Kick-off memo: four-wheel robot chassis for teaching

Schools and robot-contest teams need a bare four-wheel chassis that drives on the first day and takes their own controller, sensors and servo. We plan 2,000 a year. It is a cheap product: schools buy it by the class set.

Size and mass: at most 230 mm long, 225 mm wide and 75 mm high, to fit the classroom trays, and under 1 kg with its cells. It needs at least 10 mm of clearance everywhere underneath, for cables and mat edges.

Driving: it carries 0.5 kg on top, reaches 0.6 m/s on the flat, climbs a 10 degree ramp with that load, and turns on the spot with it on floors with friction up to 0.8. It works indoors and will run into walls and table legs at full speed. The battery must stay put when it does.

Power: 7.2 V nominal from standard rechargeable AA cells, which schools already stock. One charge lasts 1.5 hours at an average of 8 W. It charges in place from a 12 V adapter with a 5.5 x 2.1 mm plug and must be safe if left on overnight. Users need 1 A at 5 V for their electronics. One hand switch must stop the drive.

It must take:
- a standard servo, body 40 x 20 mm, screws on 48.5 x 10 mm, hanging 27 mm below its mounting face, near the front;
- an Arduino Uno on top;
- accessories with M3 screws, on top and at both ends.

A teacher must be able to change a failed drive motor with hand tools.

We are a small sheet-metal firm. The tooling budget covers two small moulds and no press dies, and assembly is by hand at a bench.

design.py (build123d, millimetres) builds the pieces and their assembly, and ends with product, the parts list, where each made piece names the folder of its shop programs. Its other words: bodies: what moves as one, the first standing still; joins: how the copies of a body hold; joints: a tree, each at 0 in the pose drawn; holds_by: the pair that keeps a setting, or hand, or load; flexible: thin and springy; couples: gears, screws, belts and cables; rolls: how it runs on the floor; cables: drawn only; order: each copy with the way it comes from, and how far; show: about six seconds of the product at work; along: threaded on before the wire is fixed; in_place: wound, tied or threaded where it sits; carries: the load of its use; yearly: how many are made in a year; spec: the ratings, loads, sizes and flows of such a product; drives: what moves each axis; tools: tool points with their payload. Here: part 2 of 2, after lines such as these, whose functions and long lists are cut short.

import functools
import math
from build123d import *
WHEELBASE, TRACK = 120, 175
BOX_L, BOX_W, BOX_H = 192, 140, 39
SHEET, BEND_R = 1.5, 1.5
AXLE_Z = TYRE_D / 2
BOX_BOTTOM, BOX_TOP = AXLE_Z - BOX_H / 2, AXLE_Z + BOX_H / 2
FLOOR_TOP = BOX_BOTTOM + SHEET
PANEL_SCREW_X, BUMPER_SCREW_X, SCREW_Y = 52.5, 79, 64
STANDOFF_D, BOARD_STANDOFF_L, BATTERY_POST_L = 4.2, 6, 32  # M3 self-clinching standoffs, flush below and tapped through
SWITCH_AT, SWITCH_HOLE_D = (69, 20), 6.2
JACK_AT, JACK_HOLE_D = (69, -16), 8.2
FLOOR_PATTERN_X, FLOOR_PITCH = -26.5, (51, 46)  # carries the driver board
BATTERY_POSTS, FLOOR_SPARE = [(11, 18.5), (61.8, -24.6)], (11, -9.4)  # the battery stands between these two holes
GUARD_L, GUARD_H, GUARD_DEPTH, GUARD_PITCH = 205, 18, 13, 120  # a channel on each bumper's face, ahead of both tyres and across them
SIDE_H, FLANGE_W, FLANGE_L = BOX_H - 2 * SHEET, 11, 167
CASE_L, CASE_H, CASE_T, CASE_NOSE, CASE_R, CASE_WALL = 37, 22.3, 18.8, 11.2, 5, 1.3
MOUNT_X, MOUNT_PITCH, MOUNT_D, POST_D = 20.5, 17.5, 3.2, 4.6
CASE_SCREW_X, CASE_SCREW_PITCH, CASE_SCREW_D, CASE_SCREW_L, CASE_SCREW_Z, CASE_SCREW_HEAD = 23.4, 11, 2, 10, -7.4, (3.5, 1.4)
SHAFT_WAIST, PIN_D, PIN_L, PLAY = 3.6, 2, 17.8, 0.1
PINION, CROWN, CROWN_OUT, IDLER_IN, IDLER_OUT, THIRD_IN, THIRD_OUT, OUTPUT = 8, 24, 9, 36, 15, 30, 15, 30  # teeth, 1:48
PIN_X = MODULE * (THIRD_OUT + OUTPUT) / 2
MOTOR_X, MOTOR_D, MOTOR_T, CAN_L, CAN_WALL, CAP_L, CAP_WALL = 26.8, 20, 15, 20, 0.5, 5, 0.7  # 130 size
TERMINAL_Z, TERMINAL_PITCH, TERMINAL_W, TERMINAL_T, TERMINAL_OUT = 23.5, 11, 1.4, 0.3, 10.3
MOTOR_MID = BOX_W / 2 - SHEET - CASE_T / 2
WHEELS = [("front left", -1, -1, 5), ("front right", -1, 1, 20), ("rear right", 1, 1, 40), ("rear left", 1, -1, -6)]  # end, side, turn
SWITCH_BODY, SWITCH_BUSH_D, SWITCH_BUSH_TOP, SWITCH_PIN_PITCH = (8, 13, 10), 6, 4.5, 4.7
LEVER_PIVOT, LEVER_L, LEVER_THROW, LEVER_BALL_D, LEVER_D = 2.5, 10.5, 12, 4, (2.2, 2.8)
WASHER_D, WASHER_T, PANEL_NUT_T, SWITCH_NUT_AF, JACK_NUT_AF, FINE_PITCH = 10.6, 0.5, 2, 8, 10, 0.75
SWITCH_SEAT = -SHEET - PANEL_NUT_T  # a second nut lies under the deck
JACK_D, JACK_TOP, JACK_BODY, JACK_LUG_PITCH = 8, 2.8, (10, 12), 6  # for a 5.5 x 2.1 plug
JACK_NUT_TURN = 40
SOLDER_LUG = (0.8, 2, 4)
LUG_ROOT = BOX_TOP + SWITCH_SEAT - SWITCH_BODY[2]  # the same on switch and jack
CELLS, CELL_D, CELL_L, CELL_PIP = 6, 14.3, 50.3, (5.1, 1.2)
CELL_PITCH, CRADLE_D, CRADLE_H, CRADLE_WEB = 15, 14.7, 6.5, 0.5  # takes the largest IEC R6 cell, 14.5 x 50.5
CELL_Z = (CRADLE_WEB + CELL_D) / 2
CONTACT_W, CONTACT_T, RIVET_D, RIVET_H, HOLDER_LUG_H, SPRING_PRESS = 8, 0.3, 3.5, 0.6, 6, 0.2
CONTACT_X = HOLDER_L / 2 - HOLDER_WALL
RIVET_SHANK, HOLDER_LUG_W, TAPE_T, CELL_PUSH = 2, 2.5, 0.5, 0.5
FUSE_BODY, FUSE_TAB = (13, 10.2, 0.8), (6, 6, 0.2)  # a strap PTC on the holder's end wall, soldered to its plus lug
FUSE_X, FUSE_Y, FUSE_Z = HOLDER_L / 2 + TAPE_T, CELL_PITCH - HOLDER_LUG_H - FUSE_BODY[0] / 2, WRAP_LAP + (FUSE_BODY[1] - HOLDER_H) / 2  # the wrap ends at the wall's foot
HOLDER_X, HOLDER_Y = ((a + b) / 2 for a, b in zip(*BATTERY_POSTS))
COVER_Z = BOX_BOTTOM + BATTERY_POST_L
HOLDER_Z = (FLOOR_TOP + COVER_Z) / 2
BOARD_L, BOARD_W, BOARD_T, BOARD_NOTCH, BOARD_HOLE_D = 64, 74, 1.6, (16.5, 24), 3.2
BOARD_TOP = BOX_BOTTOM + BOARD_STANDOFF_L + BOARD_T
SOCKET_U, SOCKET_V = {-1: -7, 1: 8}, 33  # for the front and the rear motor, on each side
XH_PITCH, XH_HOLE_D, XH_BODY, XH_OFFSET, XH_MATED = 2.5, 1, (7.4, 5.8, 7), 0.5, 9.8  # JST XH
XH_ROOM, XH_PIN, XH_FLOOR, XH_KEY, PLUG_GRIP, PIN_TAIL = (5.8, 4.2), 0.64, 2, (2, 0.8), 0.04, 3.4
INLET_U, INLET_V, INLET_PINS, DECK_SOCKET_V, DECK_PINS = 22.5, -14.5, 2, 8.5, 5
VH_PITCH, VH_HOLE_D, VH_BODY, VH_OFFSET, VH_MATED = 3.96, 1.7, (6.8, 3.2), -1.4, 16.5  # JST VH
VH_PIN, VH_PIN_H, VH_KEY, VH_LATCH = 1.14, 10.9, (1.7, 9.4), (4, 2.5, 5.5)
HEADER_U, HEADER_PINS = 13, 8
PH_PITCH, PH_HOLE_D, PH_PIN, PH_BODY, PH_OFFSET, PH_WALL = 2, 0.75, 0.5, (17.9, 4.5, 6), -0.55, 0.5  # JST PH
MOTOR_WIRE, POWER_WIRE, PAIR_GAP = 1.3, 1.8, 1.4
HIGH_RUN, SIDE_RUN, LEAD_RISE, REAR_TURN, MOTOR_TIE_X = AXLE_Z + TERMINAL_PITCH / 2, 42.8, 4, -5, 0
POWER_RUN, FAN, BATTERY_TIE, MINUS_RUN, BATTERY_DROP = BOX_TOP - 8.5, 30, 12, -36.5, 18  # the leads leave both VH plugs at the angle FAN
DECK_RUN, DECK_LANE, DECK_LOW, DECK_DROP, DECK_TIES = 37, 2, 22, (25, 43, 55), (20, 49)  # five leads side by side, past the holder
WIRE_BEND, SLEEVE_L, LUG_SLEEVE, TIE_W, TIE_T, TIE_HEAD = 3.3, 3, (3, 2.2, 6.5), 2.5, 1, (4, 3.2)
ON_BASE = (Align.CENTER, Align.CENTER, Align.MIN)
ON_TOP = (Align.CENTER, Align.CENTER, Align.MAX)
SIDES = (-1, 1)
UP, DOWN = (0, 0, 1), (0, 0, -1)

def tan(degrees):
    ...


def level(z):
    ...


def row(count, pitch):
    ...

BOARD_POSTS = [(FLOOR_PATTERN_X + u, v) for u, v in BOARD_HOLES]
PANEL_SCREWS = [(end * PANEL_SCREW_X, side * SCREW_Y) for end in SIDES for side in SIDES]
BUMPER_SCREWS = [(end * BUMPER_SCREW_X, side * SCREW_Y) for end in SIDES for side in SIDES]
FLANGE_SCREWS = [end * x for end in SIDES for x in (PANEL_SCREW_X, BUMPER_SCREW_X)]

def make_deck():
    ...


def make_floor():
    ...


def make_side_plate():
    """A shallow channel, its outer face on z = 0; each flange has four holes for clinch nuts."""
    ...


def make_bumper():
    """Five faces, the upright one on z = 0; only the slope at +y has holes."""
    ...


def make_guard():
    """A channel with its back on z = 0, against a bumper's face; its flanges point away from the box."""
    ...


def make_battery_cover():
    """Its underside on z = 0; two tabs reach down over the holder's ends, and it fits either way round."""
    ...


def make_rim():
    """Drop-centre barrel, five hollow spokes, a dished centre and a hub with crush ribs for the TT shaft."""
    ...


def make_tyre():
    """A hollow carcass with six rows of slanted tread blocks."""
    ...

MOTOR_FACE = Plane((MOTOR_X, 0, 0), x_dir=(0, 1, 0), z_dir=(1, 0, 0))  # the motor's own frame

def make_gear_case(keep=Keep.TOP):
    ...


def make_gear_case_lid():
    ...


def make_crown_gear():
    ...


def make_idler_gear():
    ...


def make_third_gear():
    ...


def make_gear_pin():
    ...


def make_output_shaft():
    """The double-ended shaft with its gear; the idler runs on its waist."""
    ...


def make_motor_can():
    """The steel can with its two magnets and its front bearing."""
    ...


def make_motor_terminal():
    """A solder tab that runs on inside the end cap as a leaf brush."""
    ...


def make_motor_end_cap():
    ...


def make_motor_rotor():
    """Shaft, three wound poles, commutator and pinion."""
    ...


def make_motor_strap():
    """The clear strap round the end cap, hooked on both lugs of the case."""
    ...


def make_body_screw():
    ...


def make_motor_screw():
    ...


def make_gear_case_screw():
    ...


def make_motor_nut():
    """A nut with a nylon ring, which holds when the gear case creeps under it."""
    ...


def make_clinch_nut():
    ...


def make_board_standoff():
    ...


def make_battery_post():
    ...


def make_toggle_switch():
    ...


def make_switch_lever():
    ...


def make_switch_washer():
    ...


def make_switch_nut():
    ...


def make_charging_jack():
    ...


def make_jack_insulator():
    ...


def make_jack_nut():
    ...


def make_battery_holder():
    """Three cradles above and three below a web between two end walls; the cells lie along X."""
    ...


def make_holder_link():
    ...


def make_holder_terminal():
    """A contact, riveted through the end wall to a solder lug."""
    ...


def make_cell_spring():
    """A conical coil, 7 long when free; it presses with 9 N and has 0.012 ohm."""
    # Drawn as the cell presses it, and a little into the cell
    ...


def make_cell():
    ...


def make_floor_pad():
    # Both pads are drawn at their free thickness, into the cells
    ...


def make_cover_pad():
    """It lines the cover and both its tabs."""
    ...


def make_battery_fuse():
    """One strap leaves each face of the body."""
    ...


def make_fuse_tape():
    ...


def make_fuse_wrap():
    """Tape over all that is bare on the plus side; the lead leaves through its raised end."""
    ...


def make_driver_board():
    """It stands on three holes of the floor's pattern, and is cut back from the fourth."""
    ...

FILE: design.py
def make_motor_socket():
    with BuildPart() as socket:
        with Locations((0, XH_OFFSET)):
            Box(*XH_BODY, align=ON_BASE)
            with Locations(level(XH_FLOOR)):
                Box(*XH_ROOM, XH_BODY[2], align=ON_BASE, mode=Mode.SUBTRACT)
                with Locations((0, -XH_BODY[1] / 2)):
                    Box(XH_KEY[0], 2 * XH_KEY[1], XH_BODY[2], align=ON_BASE, mode=Mode.SUBTRACT)
        with Locations(*[(x, 0, -PIN_TAIL) for x in row(2, XH_PITCH)]):
            Box(XH_PIN, XH_PIN, PIN_TAIL + XH_BODY[2] - 0.5, align=ON_BASE)
    return socket.part


def make_motor_plug():
    with BuildPart() as plug:
        with Locations((0, XH_OFFSET, XH_FLOOR)):
            Box(XH_ROOM[0] + PLUG_GRIP, XH_ROOM[1] + PLUG_GRIP, XH_MATED - XH_FLOOR, align=ON_BASE)
            with Locations((0, -XH_ROOM[1] / 2)):
                Box(XH_KEY[0] - PLAY, 2 * XH_KEY[1], XH_MATED - XH_FLOOR, align=ON_BASE)
        with Locations((0, XH_OFFSET, XH_MATED)):
            Box(XH_BODY[0], XH_ROOM[1], 1, align=ON_TOP)
        with GridLocations(XH_PITCH, 0, 2, 1):
            Box(XH_PIN, XH_PIN, XH_BODY[2], align=ON_BASE, mode=Mode.SUBTRACT)
    return plug.part


def vh_socket(pins):
    with BuildPart() as socket:
        with Locations((0, VH_OFFSET)):
            Box(pins * VH_PITCH, *VH_BODY, align=ON_BASE)
            with Locations((0, VH_BODY[0] / 2)):
                Box((pins - 0.6) * VH_PITCH, *VH_KEY, align=(Align.CENTER, Align.MIN, Align.MIN))
        with Locations(*[(x, 0, -PIN_TAIL) for x in row(pins, VH_PITCH)]):
            Box(VH_PIN, VH_PIN, PIN_TAIL + VH_PIN_H, align=ON_BASE)
    return socket.part


def vh_plug(pins):
    with BuildPart() as plug:
        with Locations((0, VH_OFFSET, VH_BODY[1])):
            Box(pins * VH_PITCH, VH_BODY[0], VH_MATED - VH_BODY[1], align=ON_BASE)
        with Locations((0, VH_OFFSET + VH_BODY[0] / 2, VH_MATED - 1)):
            Box(*VH_LATCH, align=(Align.CENTER, Align.MIN, Align.MAX))
        with GridLocations(VH_PITCH, 0, pins, 1):
            Box(VH_PIN - PLUG_GRIP, VH_PIN - PLUG_GRIP, VH_PIN_H + 0.5, align=ON_BASE, mode=Mode.SUBTRACT)
    return plug.part


def make_power_socket():
    return vh_socket(INLET_PINS)


def make_power_plug():
    return vh_plug(INLET_PINS)


def make_deck_socket():
    return vh_socket(DECK_PINS)


def make_deck_plug():
    return vh_plug(DECK_PINS)


def make_controller_socket():
    """Takes the lead of the user's controller, which comes down through the deck's cross slot."""
    length, width, height = PH_BODY
    with BuildPart() as socket:
        with Locations((0, PH_OFFSET)):
            Box(*PH_BODY, align=ON_BASE)
            with Locations(level(XH_FLOOR)):
                Box(length - 2 * PH_WALL, width - 2 * PH_WALL, height, align=ON_BASE, mode=Mode.SUBTRACT)
                with Locations((0, width / 2)):
                    Box((HEADER_PINS - 1.5) * PH_PITCH, 2 * PH_WALL, height, align=ON_BASE, mode=Mode.SUBTRACT)
        with Locations(*[(x, 0, -PIN_TAIL) for x in row(HEADER_PINS, PH_PITCH)]):
            Box(PH_PIN, PH_PIN, PIN_TAIL + height - 0.5, align=ON_BASE)
    return socket.part


def make_sleeve():
    """Heat-shrink tube over a motor tab and the end of its lead."""
    with BuildPart() as sleeve:
        Cylinder(MOTOR_WIRE / 2 + 0.4, SLEEVE_L, align=ON_BASE)
        Hole(MOTOR_WIRE / 2 + 0.05)
    return sleeve.part


def make_lug_sleeve():
    """Heat-shrink tube over a lug of the switch or the jack and the end of its lead."""
    with BuildPart() as sleeve:
        Cylinder(LUG_SLEEVE[0] / 2, LUG_SLEEVE[2], align=ON_TOP)
        Hole(LUG_SLEEVE[1] / 2)
    return sleeve.part


def cable_tie(wire, gap):
    """A tie drawn tight round a row of wires, its tail cut off."""
    with BuildPart() as tie:
        with BuildSketch():
            SlotCenterToCenter(gap, wire + 2 * TIE_T)
            with Locations((0, wire / 2 + 2 * TIE_T)):
                RectangleRounded(*TIE_HEAD, TIE_T / 2)
            SlotCenterToCenter(gap, wire + PLAY, mode=Mode.SUBTRACT)
        extrude(amount=TIE_W / 2, both=True)
    return tie.part


def make_cable_tie():
    return cable_tie(MOTOR_WIRE, PAIR_GAP)


def make_power_lead_tie():
    return cable_tie(POWER_WIRE, VH_PITCH * math.sin(math.radians(FAN)))


def make_deck_lead_tie():
    return cable_tie(POWER_WIRE, (DECK_PINS - 1) * DECK_LANE)


def lead(colour, diameter, *corners):
    """A wire through its corners, which are rounded."""
    points = [Vector(c) for c in corners]
    ways = [(b - a).normalized() for a, b in zip(points, points[1:])]
    through = [(points[0], ways[0])]
    for corner, before, after in zip(points[1:], ways, ways[1:]):
        back = WIRE_BEND * diameter * tan(before.get_angle(after) / 2)
        through += [(corner - before * back, before), (corner + after * back, after)]
    through.append((points[-1], ways[-1]))
    return {"d": diameter, "finish": f"{colour} plastic", "through": [["chassis", list(p), list(w)] for p, w in through]}


def motor_lead(end, side, pole):
    """From a motor's tab along its own side to its plug, well clear of the servo."""
    x, y = FLOOR_PATTERN_X + SOCKET_U[end] + pole * side * XH_PITCH / 2, side * SOCKET_V
    upper = pole * end * side > 0
    tab_x, tab_z = end * (WHEELBASE / 2 - MOTOR_X - TERMINAL_Z), AXLE_Z + (1 if upper else -1) * TERMINAL_PITCH / 2
    out = side * SIDE_RUN - pole * PAIR_GAP / 2
    between = [(x, out, HIGH_RUN)] if end < 0 else [(tab_x - LEAD_RISE, out, HIGH_RUN)] * (not upper) + [(REAR_TURN + pole * side * PAIR_GAP / 2, out, HIGH_RUN)]
    return lead("red" if pole > 0 else "black", MOTOR_WIRE, (tab_x, side * (MOTOR_MID - TERMINAL_OUT), tab_z), (tab_x, out, tab_z), *between,
                (x, y, HIGH_RUN), (x, y, BOARD_TOP + XH_MATED))


def from_plug(v, lane):
    """Out of a VH plug, and aslant to a lane beside the holder."""
    x = FLOOR_PATTERN_X + INLET_U
    return [(x, v, BOARD_TOP + VH_MATED), (x, v, POWER_RUN), (x + abs(lane - v) * tan(FAN), lane, POWER_RUN)]


def battery_leads():
    """From the battery's plug to its fuse and to its minus lug."""
    wall, minus_v, plus_v = HOLDER_Y - FUSE_X - POWER_WIRE / 2, *[INLET_V + v for v in row(INLET_PINS, VH_PITCH)]
    plus = (HOLDER_X + FUSE_Y - (FUSE_BODY[0] + FUSE_TAB[0]) / 2, wall - FUSE_BODY[2], HOLDER_Z + FUSE_Z)
    minus = (HOLDER_X + CELL_PITCH, wall, HOLDER_Z + CELL_Z - HOLDER_LUG_H + 1)
    return [lead("red", POWER_WIRE, *from_plug(plus_v, plus[1]), (BATTERY_DROP, *plus[1:]), plus),
            lead("black", POWER_WIRE, *from_plug(minus_v, MINUS_RUN), (BATTERY_DROP, MINUS_RUN, minus[2]), (HOLDER_X, *minus[1:]), minus)]


# In the order of the plug's pins: the switch's common, its "on" and its "charge" throw, the jack's centre pin and its sleeve
LUGS = [(SWITCH_AT[0], SWITCH_AT[1] + k * SWITCH_PIN_PITCH) for k in (0, -1, 1)] + [(JACK_AT[0], JACK_AT[1] + k * JACK_LUG_PITCH / 2) for k in (1, -1)]


def deck_leads():
    """From the deck's plug round the holder and up to the lugs; they are long enough to set the deck down beside the box."""
    leads, depths = [], dict(zip(sorted(LUGS, key=lambda lug: lug[1]), row(DECK_PINS, DECK_LANE)))
    for (x, y), v, lane in zip(LUGS, row(DECK_PINS, VH_PITCH), row(DECK_PINS, DECK_LANE)):
        lane, z = DECK_RUN + lane, DECK_LOW + depths[x, y]
        drop = [(at, lane, height) for at, height in zip(DECK_DROP, (POWER_RUN, DECK_LOW, DECK_LOW))]
        leads.append(lead("black" if (x, y) == LUGS[-1] else "red", POWER_WIRE, *from_plug(DECK_SOCKET_V + v, lane), *drop[:3 if z != DECK_LOW else 2],
                          (x, lane, z), (x, y, z), (x, y, LUG_ROOT - SOLDER_LUG[2])))
    return leads


# ======== Places

def frame(origin, x_dir, z_dir):
    return Location(Plane(origin, x_dir=x_dir, z_dir=z_dir))


GEARMOTORS = [frame((end * WHEELBASE / 2, side * MOTOR_MID, AXLE_Z), (-end, 0, 0), (0, side, 0)) for _, end, side, _ in WHEELS]
MOTORS = [place * Location(MOTOR_FACE) for place in GEARMOTORS]
THIRD_RATIO, IDLER_RATIO, CROWN_RATIO, ROTOR_RATIO = -OUTPUT / THIRD_OUT, -THIRD_IN / IDLER_OUT, -IDLER_IN / CROWN_OUT, CROWN / PINION


def turned(places, ratio=1.0):
    """Those places, each turned by that ratio of its wheel's angle."""
    return [place * Rot(0, 0, ratio * wheel[3]) for place, wheel in zip(places, WHEELS)]


PINS = [place * Pos(PIN_X, 0) for place in GEARMOTORS]
HUBS = turned([place * Pos(0, 0, TRACK / 2 - MOTOR_MID) for place in GEARMOTORS])
HOLDER = frame((HOLDER_X, HOLDER_Y, HOLDER_Z), (0, -1, 0), UP)
COVER = Pos(HOLDER_X, HOLDER_Y, COVER_Z)
FUSE = HOLDER * frame((FUSE_X, FUSE_Y, FUSE_Z), (0, -1, 0), (1, 0, 0))
SEATS = [Vector(0, layer * y, layer * CELL_Z) for layer in SIDES for y in row(CELLS // 2, CELL_PITCH)]
CELL_ROWS = [(seat, 1 if k % 2 == 0 else -1) for k, seat in enumerate(SEATS)]  # in series from plus to minus, with the way that each cell's plus points
BOARD = Pos(FLOOR_PATTERN_X, 0, BOARD_TOP)
SOCKETS = [BOARD * Location((SOCKET_U[end], side * SOCKET_V, 0), (0, 0, 90 - 90 * side)) for _, end, side, _ in WHEELS]
INLET, DECK_SOCKET = (BOARD * Location((INLET_U, v, 0), (0, 0, -90)) for v in (INLET_V, DECK_SOCKET_V))
SWITCH, JACK = Pos(*SWITCH_AT, BOX_TOP), Pos(*JACK_AT, BOX_TOP)
BUMPERS = [frame((end * BOX_L / 2, 0, AXLE_Z), (0, 1, 0), (-end, 0, 0)) for end in SIDES]
FLIP = Rot(180, 0, 0)


if __name__ == "__main__":
    deck, floor, side_plate, bumper, guard = make_deck(), make_floor(), make_side_plate(), make_bumper(), make_guard()
    rim, tyre, driver_board = make_rim(), make_tyre(), make_driver_board()
    case, lid, case_screw, pin = make_gear_case(), make_gear_case_lid(), make_gear_case_screw(), make_gear_pin()
    shaft, third, idler, crown = make_output_shaft(), make_third_gear(), make_idler_gear(), make_crown_gear()
    can, rotor, end_cap, terminal, strap = make_motor_can(), make_motor_rotor(), make_motor_end_cap(), make_motor_terminal(), make_motor_strap()
    body_screw, clinch_nut, motor_screw, motor_nut = make_body_screw(), make_clinch_nut(), make_motor_screw(), make_motor_nut()
    switch_nut = make_switch_nut()
    link, holder_terminal, spring, cell = make_holder_link(), make_holder_terminal(), make_cell_spring(), make_cell()
    board_standoff, battery_post, socket, plug = make_board_standoff(), make_battery_post(), make_motor_socket(), make_motor_plug()
    sleeve, lug_sleeve, tie, deck_tie = make_sleeve(), make_lug_sleeve(), make_cable_tie(), make_deck_lead_tie()
    idler_turns = THIRD_RATIO * IDLER_RATIO
    assembly = Compound(children=[
        Pos(0, 0, BOX_BOTTOM) * floor,  # Floor-1
        Pos(0, 0, BOX_TOP - SHEET) * deck,  # Deck-1
        *[frame((0, side * BOX_W / 2, AXLE_Z), (1, 0, 0), (0, -side, 0)) * side_plate for side in SIDES],  # Side plate
        *[frame((x, side * SCREW_Y, AXLE_Z - way * (SIDE_H / 2 - SHEET)), (1, 0, 0), (0, 0, way)) * clinch_nut for side in SIDES for way in SIDES for x in FLANGE_SCREWS],  # Clinch nut
        *[place * Pos(x, 0, SHEET) * clinch_nut for place in BUMPERS for x in row(2, GUARD_PITCH)],  # Clinch nut
        *[place * bumper for place in BUMPERS],  # Bumper
        *[place * guard for place in BUMPERS],  # Guard
        *[Pos(x, y, BOX_BOTTOM) * FLIP * body_screw for x, y in PANEL_SCREWS + BUMPER_SCREWS],  # Body screw
        *[Pos(x, y, BOX_TOP) * body_screw for x, y in BUMPER_SCREWS + PANEL_SCREWS],  # Body screw
        *[place * rim for place in HUBS],  # Rim
        *[place * tyre for place in HUBS],  # Tyre
        *[place * case for place in GEARMOTORS],  # Gear case
        *[place * lid for place in GEARMOTORS],  # Gear case lid
        *[place * Pos(CASE_SCREW_X, y, CASE_SCREW_Z) * FLIP * case_screw for place in GEARMOTORS for y in row(2, CASE_SCREW_PITCH)],  # Gear case screw
        *[place * pin for place in PINS],  # Gear pin
        *[place * shaft for place in turned(GEARMOTORS)],  # Output shaft
        *[place * third for place in turned(PINS, THIRD_RATIO)],  # Third gear
        *[place * idler for place in turned(GEARMOTORS, idler_turns)],  # Idler gear
        *[place * crown for place in turned(PINS, idler_turns * CROWN_RATIO)],  # Crown gear
        *[place * rotor for place in turned(MOTORS, idler_turns * CROWN_RATIO * ROTOR_RATIO)],  # Motor rotor
        *[place * can for place in MOTORS],  # Motor can
        *[place * end_cap for place in MOTORS],  # Motor end cap
        *[place * Location((0, 0, TERMINAL_Z), (0, turn, 0)) * terminal for place in MOTORS for turn in (0, 180)],  # Motor terminal
        *[place * strap for place in GEARMOTORS],  # Motor strap
        *[place * Pos(MOUNT_X, y, CASE_T / 2 + SHEET) * motor_screw for place in GEARMOTORS for y in row(2, MOUNT_PITCH)],  # Motor screw
        *[place * Pos(MOUNT_X, y, -CASE_T / 2) * FLIP * motor_nut for place in GEARMOTORS for y in row(2, MOUNT_PITCH)],  # Motor nut
        *[place * Location((x, SLEEVE_L / 2 - TERMINAL_OUT, TERMINAL_Z), (90, 0, 0)) * sleeve for place in MOTORS for x in row(2, TERMINAL_PITCH)],  # Sleeve
        SWITCH * make_toggle_switch(),  # Toggle switch-1
        SWITCH * Location((0, 0, LEVER_PIVOT), (LEVER_THROW, 0, 0)) * make_switch_lever(),  # Switch lever-1
        SWITCH * make_switch_washer(),  # Switch washer-1
        *[SWITCH * Pos(0, 0, z) * switch_nut for z in (WASHER_T, SWITCH_SEAT)],  # Switch nut
        JACK * make_charging_jack(),  # Charging jack-1
        JACK * make_jack_insulator(),  # Jack insulator-1
        JACK * Rot(0, 0, JACK_NUT_TURN) * make_jack_nut(),  # Jack nut-1
        *[Pos(x, y, LUG_ROOT) * lug_sleeve for x, y in LUGS],  # Lug sleeve
        *[Pos(x, y, BOX_BOTTOM) * battery_post for x, y in BATTERY_POSTS],  # Battery post
        Pos(HOLDER_X, HOLDER_Y, FLOOR_TOP) * make_floor_pad(),  # Floor pad-1
        HOLDER * make_battery_holder(),  # Battery holder-1
        *[HOLDER * frame((a + b) / 2 - Vector(way * CONTACT_X, 0, 0), b - a, (way, 0, 0)) * link for (a, way), b in zip(CELL_ROWS, SEATS[1:])],  # Holder link
        *[HOLDER * frame(SEATS[k] + Vector(CONTACT_X, 0, 0), lug, (-1, 0, 0)) * holder_terminal for k, lug in ((0, (0, -1, 0)), (-1, DOWN))],  # Holder terminal
        *[HOLDER * frame(seat - Vector(way * (CONTACT_X - CONTACT_T), 0, 0), UP, (way, 0, 0)) * spring for seat, way in CELL_ROWS],  # Cell spring
        *[HOLDER * frame(seat + Vector(way * (CONTACT_X - CONTACT_T - RIVET_H - CELL_L), 0, 0), UP, (way, 0, 0)) * cell for seat, way in CELL_ROWS],  # Cell
        FUSE * make_fuse_tape(),  # Fuse tape-1
        FUSE * make_battery_fuse(),  # Battery fuse-1
        FUSE * make_fuse_wrap(),  # Fuse wrap-1
        COVER * make_cover_pad(),  # Cover pad-1
        COVER * make_battery_cover(),  # Battery cover-1
        *[Pos(x, y, COVER_Z + SHEET) * body_screw for x, y in BATTERY_POSTS],  # Body screw
        *[Pos(x, y, BOX_BOTTOM) * board_standoff for x, y in BOARD_POSTS],  # Board standoff
        BOARD * Pos(0, 0, -BOARD_T) * driver_board,  # Driver board-1
        *[Pos(x, y, BOARD_TOP) * body_screw for x, y in BOARD_POSTS],  # Body screw
        *[place * Pos(x, 0, -SHEET) * FLIP * body_screw for place in BUMPERS for x in row(2, GUARD_PITCH)],  # Body screw
        *[place * socket for place in SOCKETS],  # Motor socket
        *[place * plug for place in SOCKETS],  # Motor plug
        INLET * make_power_socket(),  # Power socket-1
        INLET * make_power_plug(),  # Power plug-1
        DECK_SOCKET * make_deck_socket(),  # Deck socket-1
        DECK_SOCKET * make_deck_plug(),  # Deck plug-1
        BOARD * Location((HEADER_U, 0, 0), (0, 0, -90)) * make_controller_socket(),  # Controller socket-1
        *[frame((MOTOR_TIE_X, side * SIDE_RUN, HIGH_RUN), (0, -1, 0), (1, 0, 0)) * tie for side in SIDES],  # Cable tie
        Location((FLOOR_PATTERN_X + INLET_U, INLET_V, POWER_RUN), (0, 0, FAN)) * Location((0, -BATTERY_TIE, 0), (90, 0, 0)) * make_power_lead_tie(),  # Power lead tie-1
        *[frame((x, DECK_RUN, z), (0, 1, 0), (1, 0, 0)) * deck_tie for x, z in zip(DECK_TIES, (POWER_RUN, DECK_LOW))],  # Deck lead tie
    ])


# ======== Product

def copies(name, *numbers):
    return [f"{name}-{n}" for n in numbers]


def put(names, way, travel):
    return {"put": names, "from": list(way), "travel": travel}


GEARMOTOR = "TT gearmotor with 1:48 gearbox, brushed 130 motor, 3 to 6 V, 220 rpm, 1.5 A stalled"
GEARMOTOR_PARTS = {  # finish, material, grams
    "Gear case": ("#e8d020 plastic", "ABS", 4), "Gear case lid": ("#e8d020 plastic", "ABS", 3), "Gear pin": ("steel", "steel C45", 0.4),
    "Crown gear": ("white plastic", "acetal (POM)", 0.3), "Idler gear": ("white plastic", "acetal (POM)", 1.1),
    "Third gear": ("white plastic", "acetal (POM)", 0.7), "Output shaft": ("white plastic", "acetal (POM)", 1.4),
    "Motor can": ("zinc steel", "steel DC01", 10), "Motor rotor": ("copper", "electrical steel M400-50A", 7.5),
    "Motor end cap": ("black plastic", "PA6", 0.9), "Motor strap": ("clear", "PVC", 0.4),
    "Motor terminal": ("brass", "phosphor bronze", 0.05), "Gear case screw": ("zinc steel", "cold-heading steel C10C", 0.3)}
TOGGLE = "toggle switch MTS-102, changeover, 6 A, M6 x 0.75 bush"
DC_JACK = "DC panel jack 5.5 x 2.1, M8 x 0.75 bush, 3 A"
AA_HOLDER = "two-layer battery holder for 6 AA cells in series, 58 x 45 x 28, plated bronze springs"
FOAM_PAD = "self-adhesive EVA foam sheet, 1 mm"


def thread(male, d, pitch, start, end):
    return {"male": male, "d": d, "pitch": pitch, "from": list(start), "to": list(end)}


def gearmotor_copies(n):
    twice = ("Motor terminal", "Gear case screw")
    return [c for part in GEARMOTOR_PARTS for c in (copies(part, 2 * n - 1, 2 * n) if part in twice else copies(part, n))]

def drive_train():
    """Bodies, joints, gear meshes and drives of the four wheels."""
    bodies, joints, couples, drives = {}, [], [], []
    for n, ((name, *_), case, pin, motor) in enumerate(zip(WHEELS, GEARMOTORS, PINS, MOTORS), 1):
        stages = [("wheel", "Output shaft", case, None), ("third gear", "Third gear", pin, THIRD_RATIO), ("idler gear", "Idler gear", case, IDLER_RATIO),
                  ("crown gear", "Crown gear", pin, CROWN_RATIO), ("rotor", "Motor rotor", motor, ROTOR_RATIO)]
        for stage, piece, place, _ in stages:
            bodies[f"{name} {stage}"] = copies(piece, n)
            joints.append({"name": f"{name} {stage}", "type": "hinge", "on": "chassis", "moves": f"{name} {stage}",
                           "at": list(place.position), "axis": list(Plane(place).z_dir)})
        for (driver, driver_piece, *_), (stage, piece, _, ratio) in zip(stages, stages[1:]):
            couples.append({"follows": f"{name} {stage}", "drive": f"{name} {driver}", "ratio": ratio, "between": [f"{piece}-{n}", f"{driver_piece}-{n}"]})
        bodies[f"{name} wheel"] += [f"Rim-{n}", f"Tyre-{n}"]
        # Peak is the stall torque at the bridge's 1.5 A limit, rated the torque at the 0.6 A that it allows for good, speed the free speed at 6 V
        drives.append({"joint": f"{name} wheel", "by": [f"Motor can-{n}", f"Motor rotor-{n}"], "rated": 0.03, "peak": 0.078, "speed": 1320})
    return bodies, joints, couples, drives


def side_group(plate, side, motors):
    """A side plate with its clinch nuts, pressed in after anodising, and two gearmotors; it comes off whole to change one."""
    nuts = copies("Clinch nut", *range(8 * plate - 7, 8 * plate + 1))
    steps = [{"put": [f"Side plate-{plate}"]}, put(nuts[:4], DOWN, 10), put(nuts[4:], UP, 10)]
    for n in motors:
        steps += [put(gearmotor_copies(n), (0, -side, 0), 30), put(copies("Motor screw", 2 * n - 1, 2 * n), (0, side, 0), 30),
                  put(copies("Motor nut", 2 * n - 1, 2 * n), (0, -side, 0), 15), put(copies("Sleeve", 2 * n - 1, 2 * n), (0, -side, 0), 10)]
    return {"group": f"side {plate}", "steps": steps}


def bumper_group(n, end):
    """A bumper with its clinch nuts, pressed in after anodising, and its guard."""
    return {"group": f"bumper {n}", "steps": [
        {"put": [f"Bumper-{n}"]}, put(copies("Clinch nut", 2 * n + 15, 2 * n + 16), (-end, 0, 0), 10),
        put([f"Guard-{n}"], (end, 0, 0), 20), put(copies("Body screw", 2 * n + 20, 2 * n + 21), (end, 0, 0), 15)]}


def cell_step(n):
    """The cells go into both faces of the holder before it is set in the box."""
    seat, way = CELL_ROWS[n - 1]
    return {"put": [f"Cell-{n}"], "path": [[0, way * CELL_PUSH, 0], [0, 0, math.copysign(CELL_D, seat.Z)]]}


LEVER_LEAN = LEVER_L * tan(LEVER_THROW)
FOUR, SIX = range(1, 5), range(1, CELLS + 1)
STANDOFFS = [*copies("Board standoff", 1, 2, 3), *copies("Battery post", 1, 2)]
BOARD_SOCKETS = [*copies("Motor socket", *FOUR), "Power socket-1", "Deck socket-1", "Controller socket-1"]
DRIVE_BODIES, DRIVE_JOINTS, GEAR_MESHES, DRIVES = drive_train()

product = {
    "name": "AS-4WD four-wheel skid-steer aluminium robot chassis",
    "yearly": 2000,
    "pieces": {
        "Deck": {"folder": "deck", "material": "aluminium 5052-H32", "finish": "anodised aluminium"},
        "Floor": {"folder": "floor", "material": "aluminium 5052-H32", "finish": "anodised aluminium"},
        "Side plate": {"folder": "side_plate", "material": "aluminium 5052-H32", "finish": "anodised aluminium"},
        "Bumper": {"folder": "bumper", "material": "aluminium 5052-H32", "finish": "anodised aluminium"},
        "Guard": {"folder": "guard", "material": "aluminium 5052-H32", "finish": "anodised aluminium"},
        "Battery cover": {"folder": "battery_cover", "material": "aluminium 5052-H32", "finish": "anodised aluminium"},
        "Rim": {"folder": "rim", "material": "ABS", "finish": "black plastic"},
        "Tyre": {"folder": "tyre", "material": "rubber NR", "finish": "black rubber"},
        "Driver board": {"folder": "driver_board", "material": "FR4", "finish": "green plastic"},
        **{name: {"bought": GEARMOTOR, "finish": finish, "material": material, "grams": grams} for name, (finish, material, grams) in GEARMOTOR_PARTS.items()},
        "Body screw": {"bought": "ISO7045 M3x6 with nylon locking patch", "finish": "nickel"},
        "Clinch nut": {"bought": "CLINCH M3", "finish": "zinc steel"},
        "Board standoff": {"bought": f"STANDOFF M3x{BOARD_STANDOFF_L}", "finish": "zinc steel"},
        "Battery post": {"bought": f"STANDOFF M3x{BATTERY_POST_L}", "finish": "zinc steel"},
        "Motor screw": {"bought": "ISO7045 M3x25", "finish": "nickel"},
        "Motor nut": {"bought": "ISO10511 M3", "finish": "nickel"},
        "Toggle switch": {"bought": TOGGLE, "finish": "nickel", "material": "brass C360", "grams": 3.5,
                          "threads": [thread(True, SWITCH_BUSH_D, FINE_PITCH, (0, 0, SWITCH_SEAT), (0, 0, SWITCH_BUSH_TOP))]},
        "Switch lever": {"bought": TOGGLE, "finish": "chrome", "material": "brass C360", "grams": 0.7},
        "Switch washer": {"bought": "panel washer 6.2 x 10.6 x 0.5", "finish": "nickel", "material": "steel DC01", "grams": 0.2},
        "Switch nut": {"bought": "panel nut M6 x 0.75, 8 across flats", "finish": "nickel", "material": "brass C360", "grams": 0.4,
                       "threads": [thread(False, SWITCH_BUSH_D, FINE_PITCH, (0, 0, 0), (0, 0, PANEL_NUT_T))]},
        "Charging jack": {"bought": DC_JACK, "finish": "nickel", "material": "brass C360", "grams": 5,
                          "threads": [thread(True, JACK_D, FINE_PITCH, (0, 0, -SHEET), (0, 0, JACK_TOP))]},
        "Jack insulator": {"bought": DC_JACK, "finish": "black plastic", "material": "PBT-GF30", "grams": 0.2},
        "Jack nut": {"bought": "panel nut M8 x 0.75, 10 across flats", "finish": "nickel", "material": "brass C360", "grams": 0.6,
                     "threads": [thread(False, JACK_D, FINE_PITCH, (0, 0, 0), (0, 0, PANEL_NUT_T))]},
        "Battery holder": {"bought": AA_HOLDER, "finish": "black plastic", "material": "ABS", "grams": 10},
        "Holder link": {"bought": AA_HOLDER, "finish": "nickel", "material": "brass C260", "grams": 0.5},
        "Holder terminal": {"bought": AA_HOLDER, "finish": "nickel", "material": "brass C260", "grams": 0.2},
        "Cell spring": {"bought": AA_HOLDER, "finish": "nickel", "material": "phosphor bronze", "grams": 0.24, "flexible": True},
        "Cell": {"bought": "NiMH cell AA 1.2 V 2 Ah", "finish": "#3a3d3a plastic", "grams": 27},
        "Floor pad": {"bought": FOAM_PAD, "finish": "black rubber", "material": "foam", "grams": 0.2},
        "Cover pad": {"bought": FOAM_PAD, "finish": "black rubber", "material": "foam", "grams": 0.3},
        "Battery fuse": {"bought": "resettable strap fuse (PTC) LR4-450 in its polyester wrap, 20 V, holds 4.5 A, trips at 8.9 A", "finish": "nickel", "material": "PET", "grams": 0.4},
        "Fuse tape": {"bought": "double-sided acrylic foam tape, 0.5 mm", "finish": "grey plastic", "material": "foam", "grams": 0.03},
        "Fuse wrap": {"bought": "polyester insulating tape, 0.2 mm", "finish": "black plastic", "material": "PET", "grams": 0.1},
        "Motor socket": {"bought": "JST B2B-XH-A socket, 2 pins, 3 A", "finish": "white plastic", "material": "PA6", "grams": 0.3},
        "Motor plug": {"bought": "JST XHP-2 plug with crimp contacts, 3 A", "finish": "white plastic", "material": "PA6", "grams": 0.3},
        "Power socket": {"bought": "JST B2P-VH socket, 2 pins, 10 A", "finish": "white plastic", "material": "PA6", "grams": 0.6},
        "Power plug": {"bought": "JST VHR-2N plug with crimp contacts, 10 A", "finish": "white plastic", "material": "PA6", "grams": 0.9},
        "Deck socket": {"bought": "JST B5P-VH socket, 5 pins, 10 A", "finish": "white plastic", "material": "PA6", "grams": 1.5},
        "Deck plug": {"bought": "JST VHR-5N plug with crimp contacts, 10 A", "finish": "white plastic", "material": "PA6", "grams": 2.2},
        "Controller socket": {"bought": "JST B8B-PH-K socket, 8 pins, 2 A", "finish": "white plastic", "material": "PA6", "grams": 0.4},
        "Lug sleeve": {"bought": "heat-shrink tube 3.2 mm", "finish": "black rubber", "material": "HDPE", "grams": 0.03},
        "Sleeve": {"bought": "heat-shrink tube 2.4 mm", "finish": "black rubber", "material": "HDPE", "grams": 0.02},
        "Cable tie": {"bought": "cable tie 2.5 x 100", "finish": "black plastic", "material": "PA6", "grams": 0.1},
        "Power lead tie": {"bought": "cable tie 2.5 x 100", "finish": "black plastic", "material": "PA6", "grams": 0.1},
        "Deck lead tie": {"bought": "cable tie 2.5 x 100", "finish": "black plastic", "material": "PA6", "grams": 0.1},
    },
    "bodies": {"chassis": ["Floor-1"], "toggle": ["Switch lever-1"], **DRIVE_BODIES},
    "joins": [
        *[[f"Clinch nut-{n + 1}", f"Side plate-{n // 8 + 1}", "press"] for n in range(16)],
        *[[f"Clinch nut-{n + 17}", f"Bumper-{n // 2 + 1}", "press"] for n in range(4)],
        *[[post, "Floor-1", "press"] for post in STANDOFFS],
        *[[f"Rim-{n}", f"Output shaft-{n}", "press"] for n in FOUR],
        *[[f"Tyre-{n}", f"Rim-{n}", "press"] for n in FOUR],  # its beads are stretched over the rim's ribs
        # Every glued joint is pressure-sensitive tape
        ["Floor pad-1", "Floor-1", "glue"], ["Cover pad-1", "Battery cover-1", "glue"], ["Fuse wrap-1", "Battery holder-1", "glue"],
        ["Fuse tape-1", "Battery holder-1", "glue"], ["Battery fuse-1", "Fuse tape-1", "glue"], ["Battery fuse-1", "Holder terminal-1", "solder"],
        *[[socket, "Driver board-1", "solder"] for socket in BOARD_SOCKETS],
        *[[f"Motor plug-{n}", f"Motor socket-{n}", "press"] for n in FOUR], ["Power plug-1", "Power socket-1", "press"], ["Deck plug-1", "Deck socket-1", "press"],
    ],
    "joints": [*DRIVE_JOINTS,
               {"name": "power", "type": "hinge", "on": "chassis", "moves": "toggle", "at": [*SWITCH_AT, BOX_TOP + LEVER_PIVOT], "axis": [-1, 0, 0],
                "range": [0, 2 * LEVER_THROW], "holds_by": ["Toggle switch-1", "Switch lever-1"]}],
    "couples": GEAR_MESHES,
    "drives": DRIVES,
    "rolls": {"along": [-1, 0, 0], "wheels": [[f"{name} wheel", f"Tyre-{n}"] for n, (name, *_) in enumerate(WHEELS, 1)]},
    "tools": [{"on": "Deck-1", "at": [0, 0, BOX_TOP], "payload_kg": 0.5}],
    "carries": [{"on": ["Deck-1"], "newtons": 5}],
    # Motor rail: six NiMH cells, 7.2 V (7.7 V at half charge, unloaded), 0.33 ohm with springs, fuses, transistor and 0.75 mm2 wire; 0.6 A running free.
    # Battery plus goes through the taped-over resettable fuse on the holder, the 10 A plug J1 and the board's fuse to the 30 A transistor Q1, which feeds the rail,
    # and through the deck's plug J7 to the common of the 6 A toggle, which is the stop control: one throw turns Q1 on with 10 mA, the other leaves it off and lets the cells charge.
    # Charging: from an adapter of 12 to 16 V in the jack, a regulator on the board holds 0.19 A (C/10), and a timer ends the charge after 16 h.
    # A diode lies between the jack and the regulator, so the bare centre pin is never live.
    # Each motor has its own bridge (DRV8251A, U1 to U4), a 3 A XH plug (J2 to J5) and a red and a black 0.25 mm2 lead.
    # A bridge gives 1.5 A at most, and falls back to 0.6 A (1.5 W in the motor) after about 4 s of stall.
    # All four at once, at full duty: 1.33 A and 0.069 N m each with the rail at 5.9 V (0.065 N m from 7.2 V).
    # Turning on the spot with the payload asks 0.052 N m at friction 0.8, and 0.064 at 0.98; the bridges allow it for 4 to 6 s at a time.
    # 5 V rail: 2 A from the short-proof converter U5, which steps up and down and works from 3 V, for the user's controller and servo, on J6 with two inputs and a current signal for each side.
    # The diode D4 feeds the converter, so the motor rail stays dead with the toggle off, also while the controller is on USB.
    # The controller holds the motors to 6 V: 80 percent duty running straight, full duty in a turn. There is no brake, encoder or sensor.
    "cables": [*[motor_lead(end, side, pole) for _, end, side, _ in WHEELS for pole in SIDES], *battery_leads(), *deck_leads()],
    "order": [
        {"put": ["Floor-1"]},
        put(STANDOFFS, DOWN, BATTERY_POST_L + 5), put(["Floor pad-1"], UP, 10),
        {"group": "driver", "steps": [{"put": ["Driver board-1"]}, put(BOARD_SOCKETS, UP, 10)]},
        put(["@driver"], UP, 35), put(copies("Body screw", 19, 20, 21), UP, 15),
        side_group(1, -1, (1, 4)), put(["@side 1"], (0, -1, 0), 40),
        side_group(2, 1, (2, 3)), put(["@side 2"], (0, 1, 0), 40),
        put(copies("Body screw", *FOUR), DOWN, 15),
        bumper_group(1, -1), put(["@bumper 1"], (-1, 0, 0), 30),
        bumper_group(2, 1), put(["@bumper 2"], (1, 0, 0), 30),
        put(copies("Body screw", *range(5, 9)), DOWN, 15), put(copies("Body screw", *range(9, 13)), UP, 15),
        put(copies("Motor plug", *FOUR), UP, 35),
        {"group": "holder", "steps": [
            {"put": ["Battery holder-1", *copies("Holder link", *range(1, CELLS)), *copies("Holder terminal", 1, 2), *copies("Cell spring", *SIX)]},
            *[put([part], (0, -1, 0), 10) for part in ("Fuse tape-1", "Battery fuse-1", "Fuse wrap-1")], *[cell_step(n) for n in SIX]]},
        put(["@holder"], UP, 40),
        {"group": "cover", "steps": [{"put": ["Battery cover-1"]}, put(["Cover pad-1"], DOWN, 10)]},
        put(["@cover"], UP, 20), put(copies("Body screw", 17, 18), UP, 15),
        # Deck and holder are wired on the bench, each to its own plug; the battery's goes in last
        put(["Deck plug-1"], UP, 35), put(["Power plug-1"], UP, 35),
        {"put": [*copies("Cable tie", 1, 2), "Power lead tie-1", *copies("Deck lead tie", 1, 2)], "in_place": "tied"},
        {"group": "switch", "steps": [
            {"put": ["Toggle switch-1", "Switch lever-1"]}, {"put": ["Switch nut-2"], "path": [[0, 0, SWITCH_BUSH_TOP - SWITCH_SEAT], [0, -LEVER_LEAN, LEVER_L]]}]},
        {"group": "deck", "steps": [
            {"put": ["Deck-1"]}, {"put": ["@switch"], "path": [[0, 0, -SWITCH_BUSH_TOP - 2], [0, LEVER_LEAN, -LEVER_L]]},
            *[{"put": [part], "path": [[0, 0, SWITCH_BUSH_TOP], [0, -LEVER_LEAN, LEVER_L]]} for part in ("Switch washer-1", "Switch nut-1")],
            put(["Charging jack-1", "Jack insulator-1"], DOWN, 10), put(["Jack nut-1"], UP, 10), put(copies("Lug sleeve", *range(1, DECK_PINS + 1)), DOWN, 10)]},
        put(["@deck"], UP, 30),
        put(copies("Body screw", *range(13, 17)), UP, 15),
        *[step for n, (name, _, side, _) in enumerate(WHEELS, 1) for step in (
            {"group": f"{name} wheel", "steps": [{"put": [f"Rim-{n}"]}, put([f"Tyre-{n}"], (0, side, 0), 30)]}, put([f"@{name} wheel"], (0, side, 0), 20))],
    ],
    "show": [
        {"move": {"power": 2 * LEVER_THROW}, "seconds": 0.5},
        {"move": {"roll": 250}, "seconds": 1.8},
        {"move": {"roll": -100}, "seconds": 2.2},
        {"move": {"roll": 0}, "seconds": 1},
        {"move": {"power": 0}, "seconds": 0.5},
    ],
    "spec": {"size": [BOX_L + 2 * GUARD_DEPTH, GUARD_L, None], "grams": 932, "volts": 7.2, "watts": 8, "run_hours": 1.5},
}
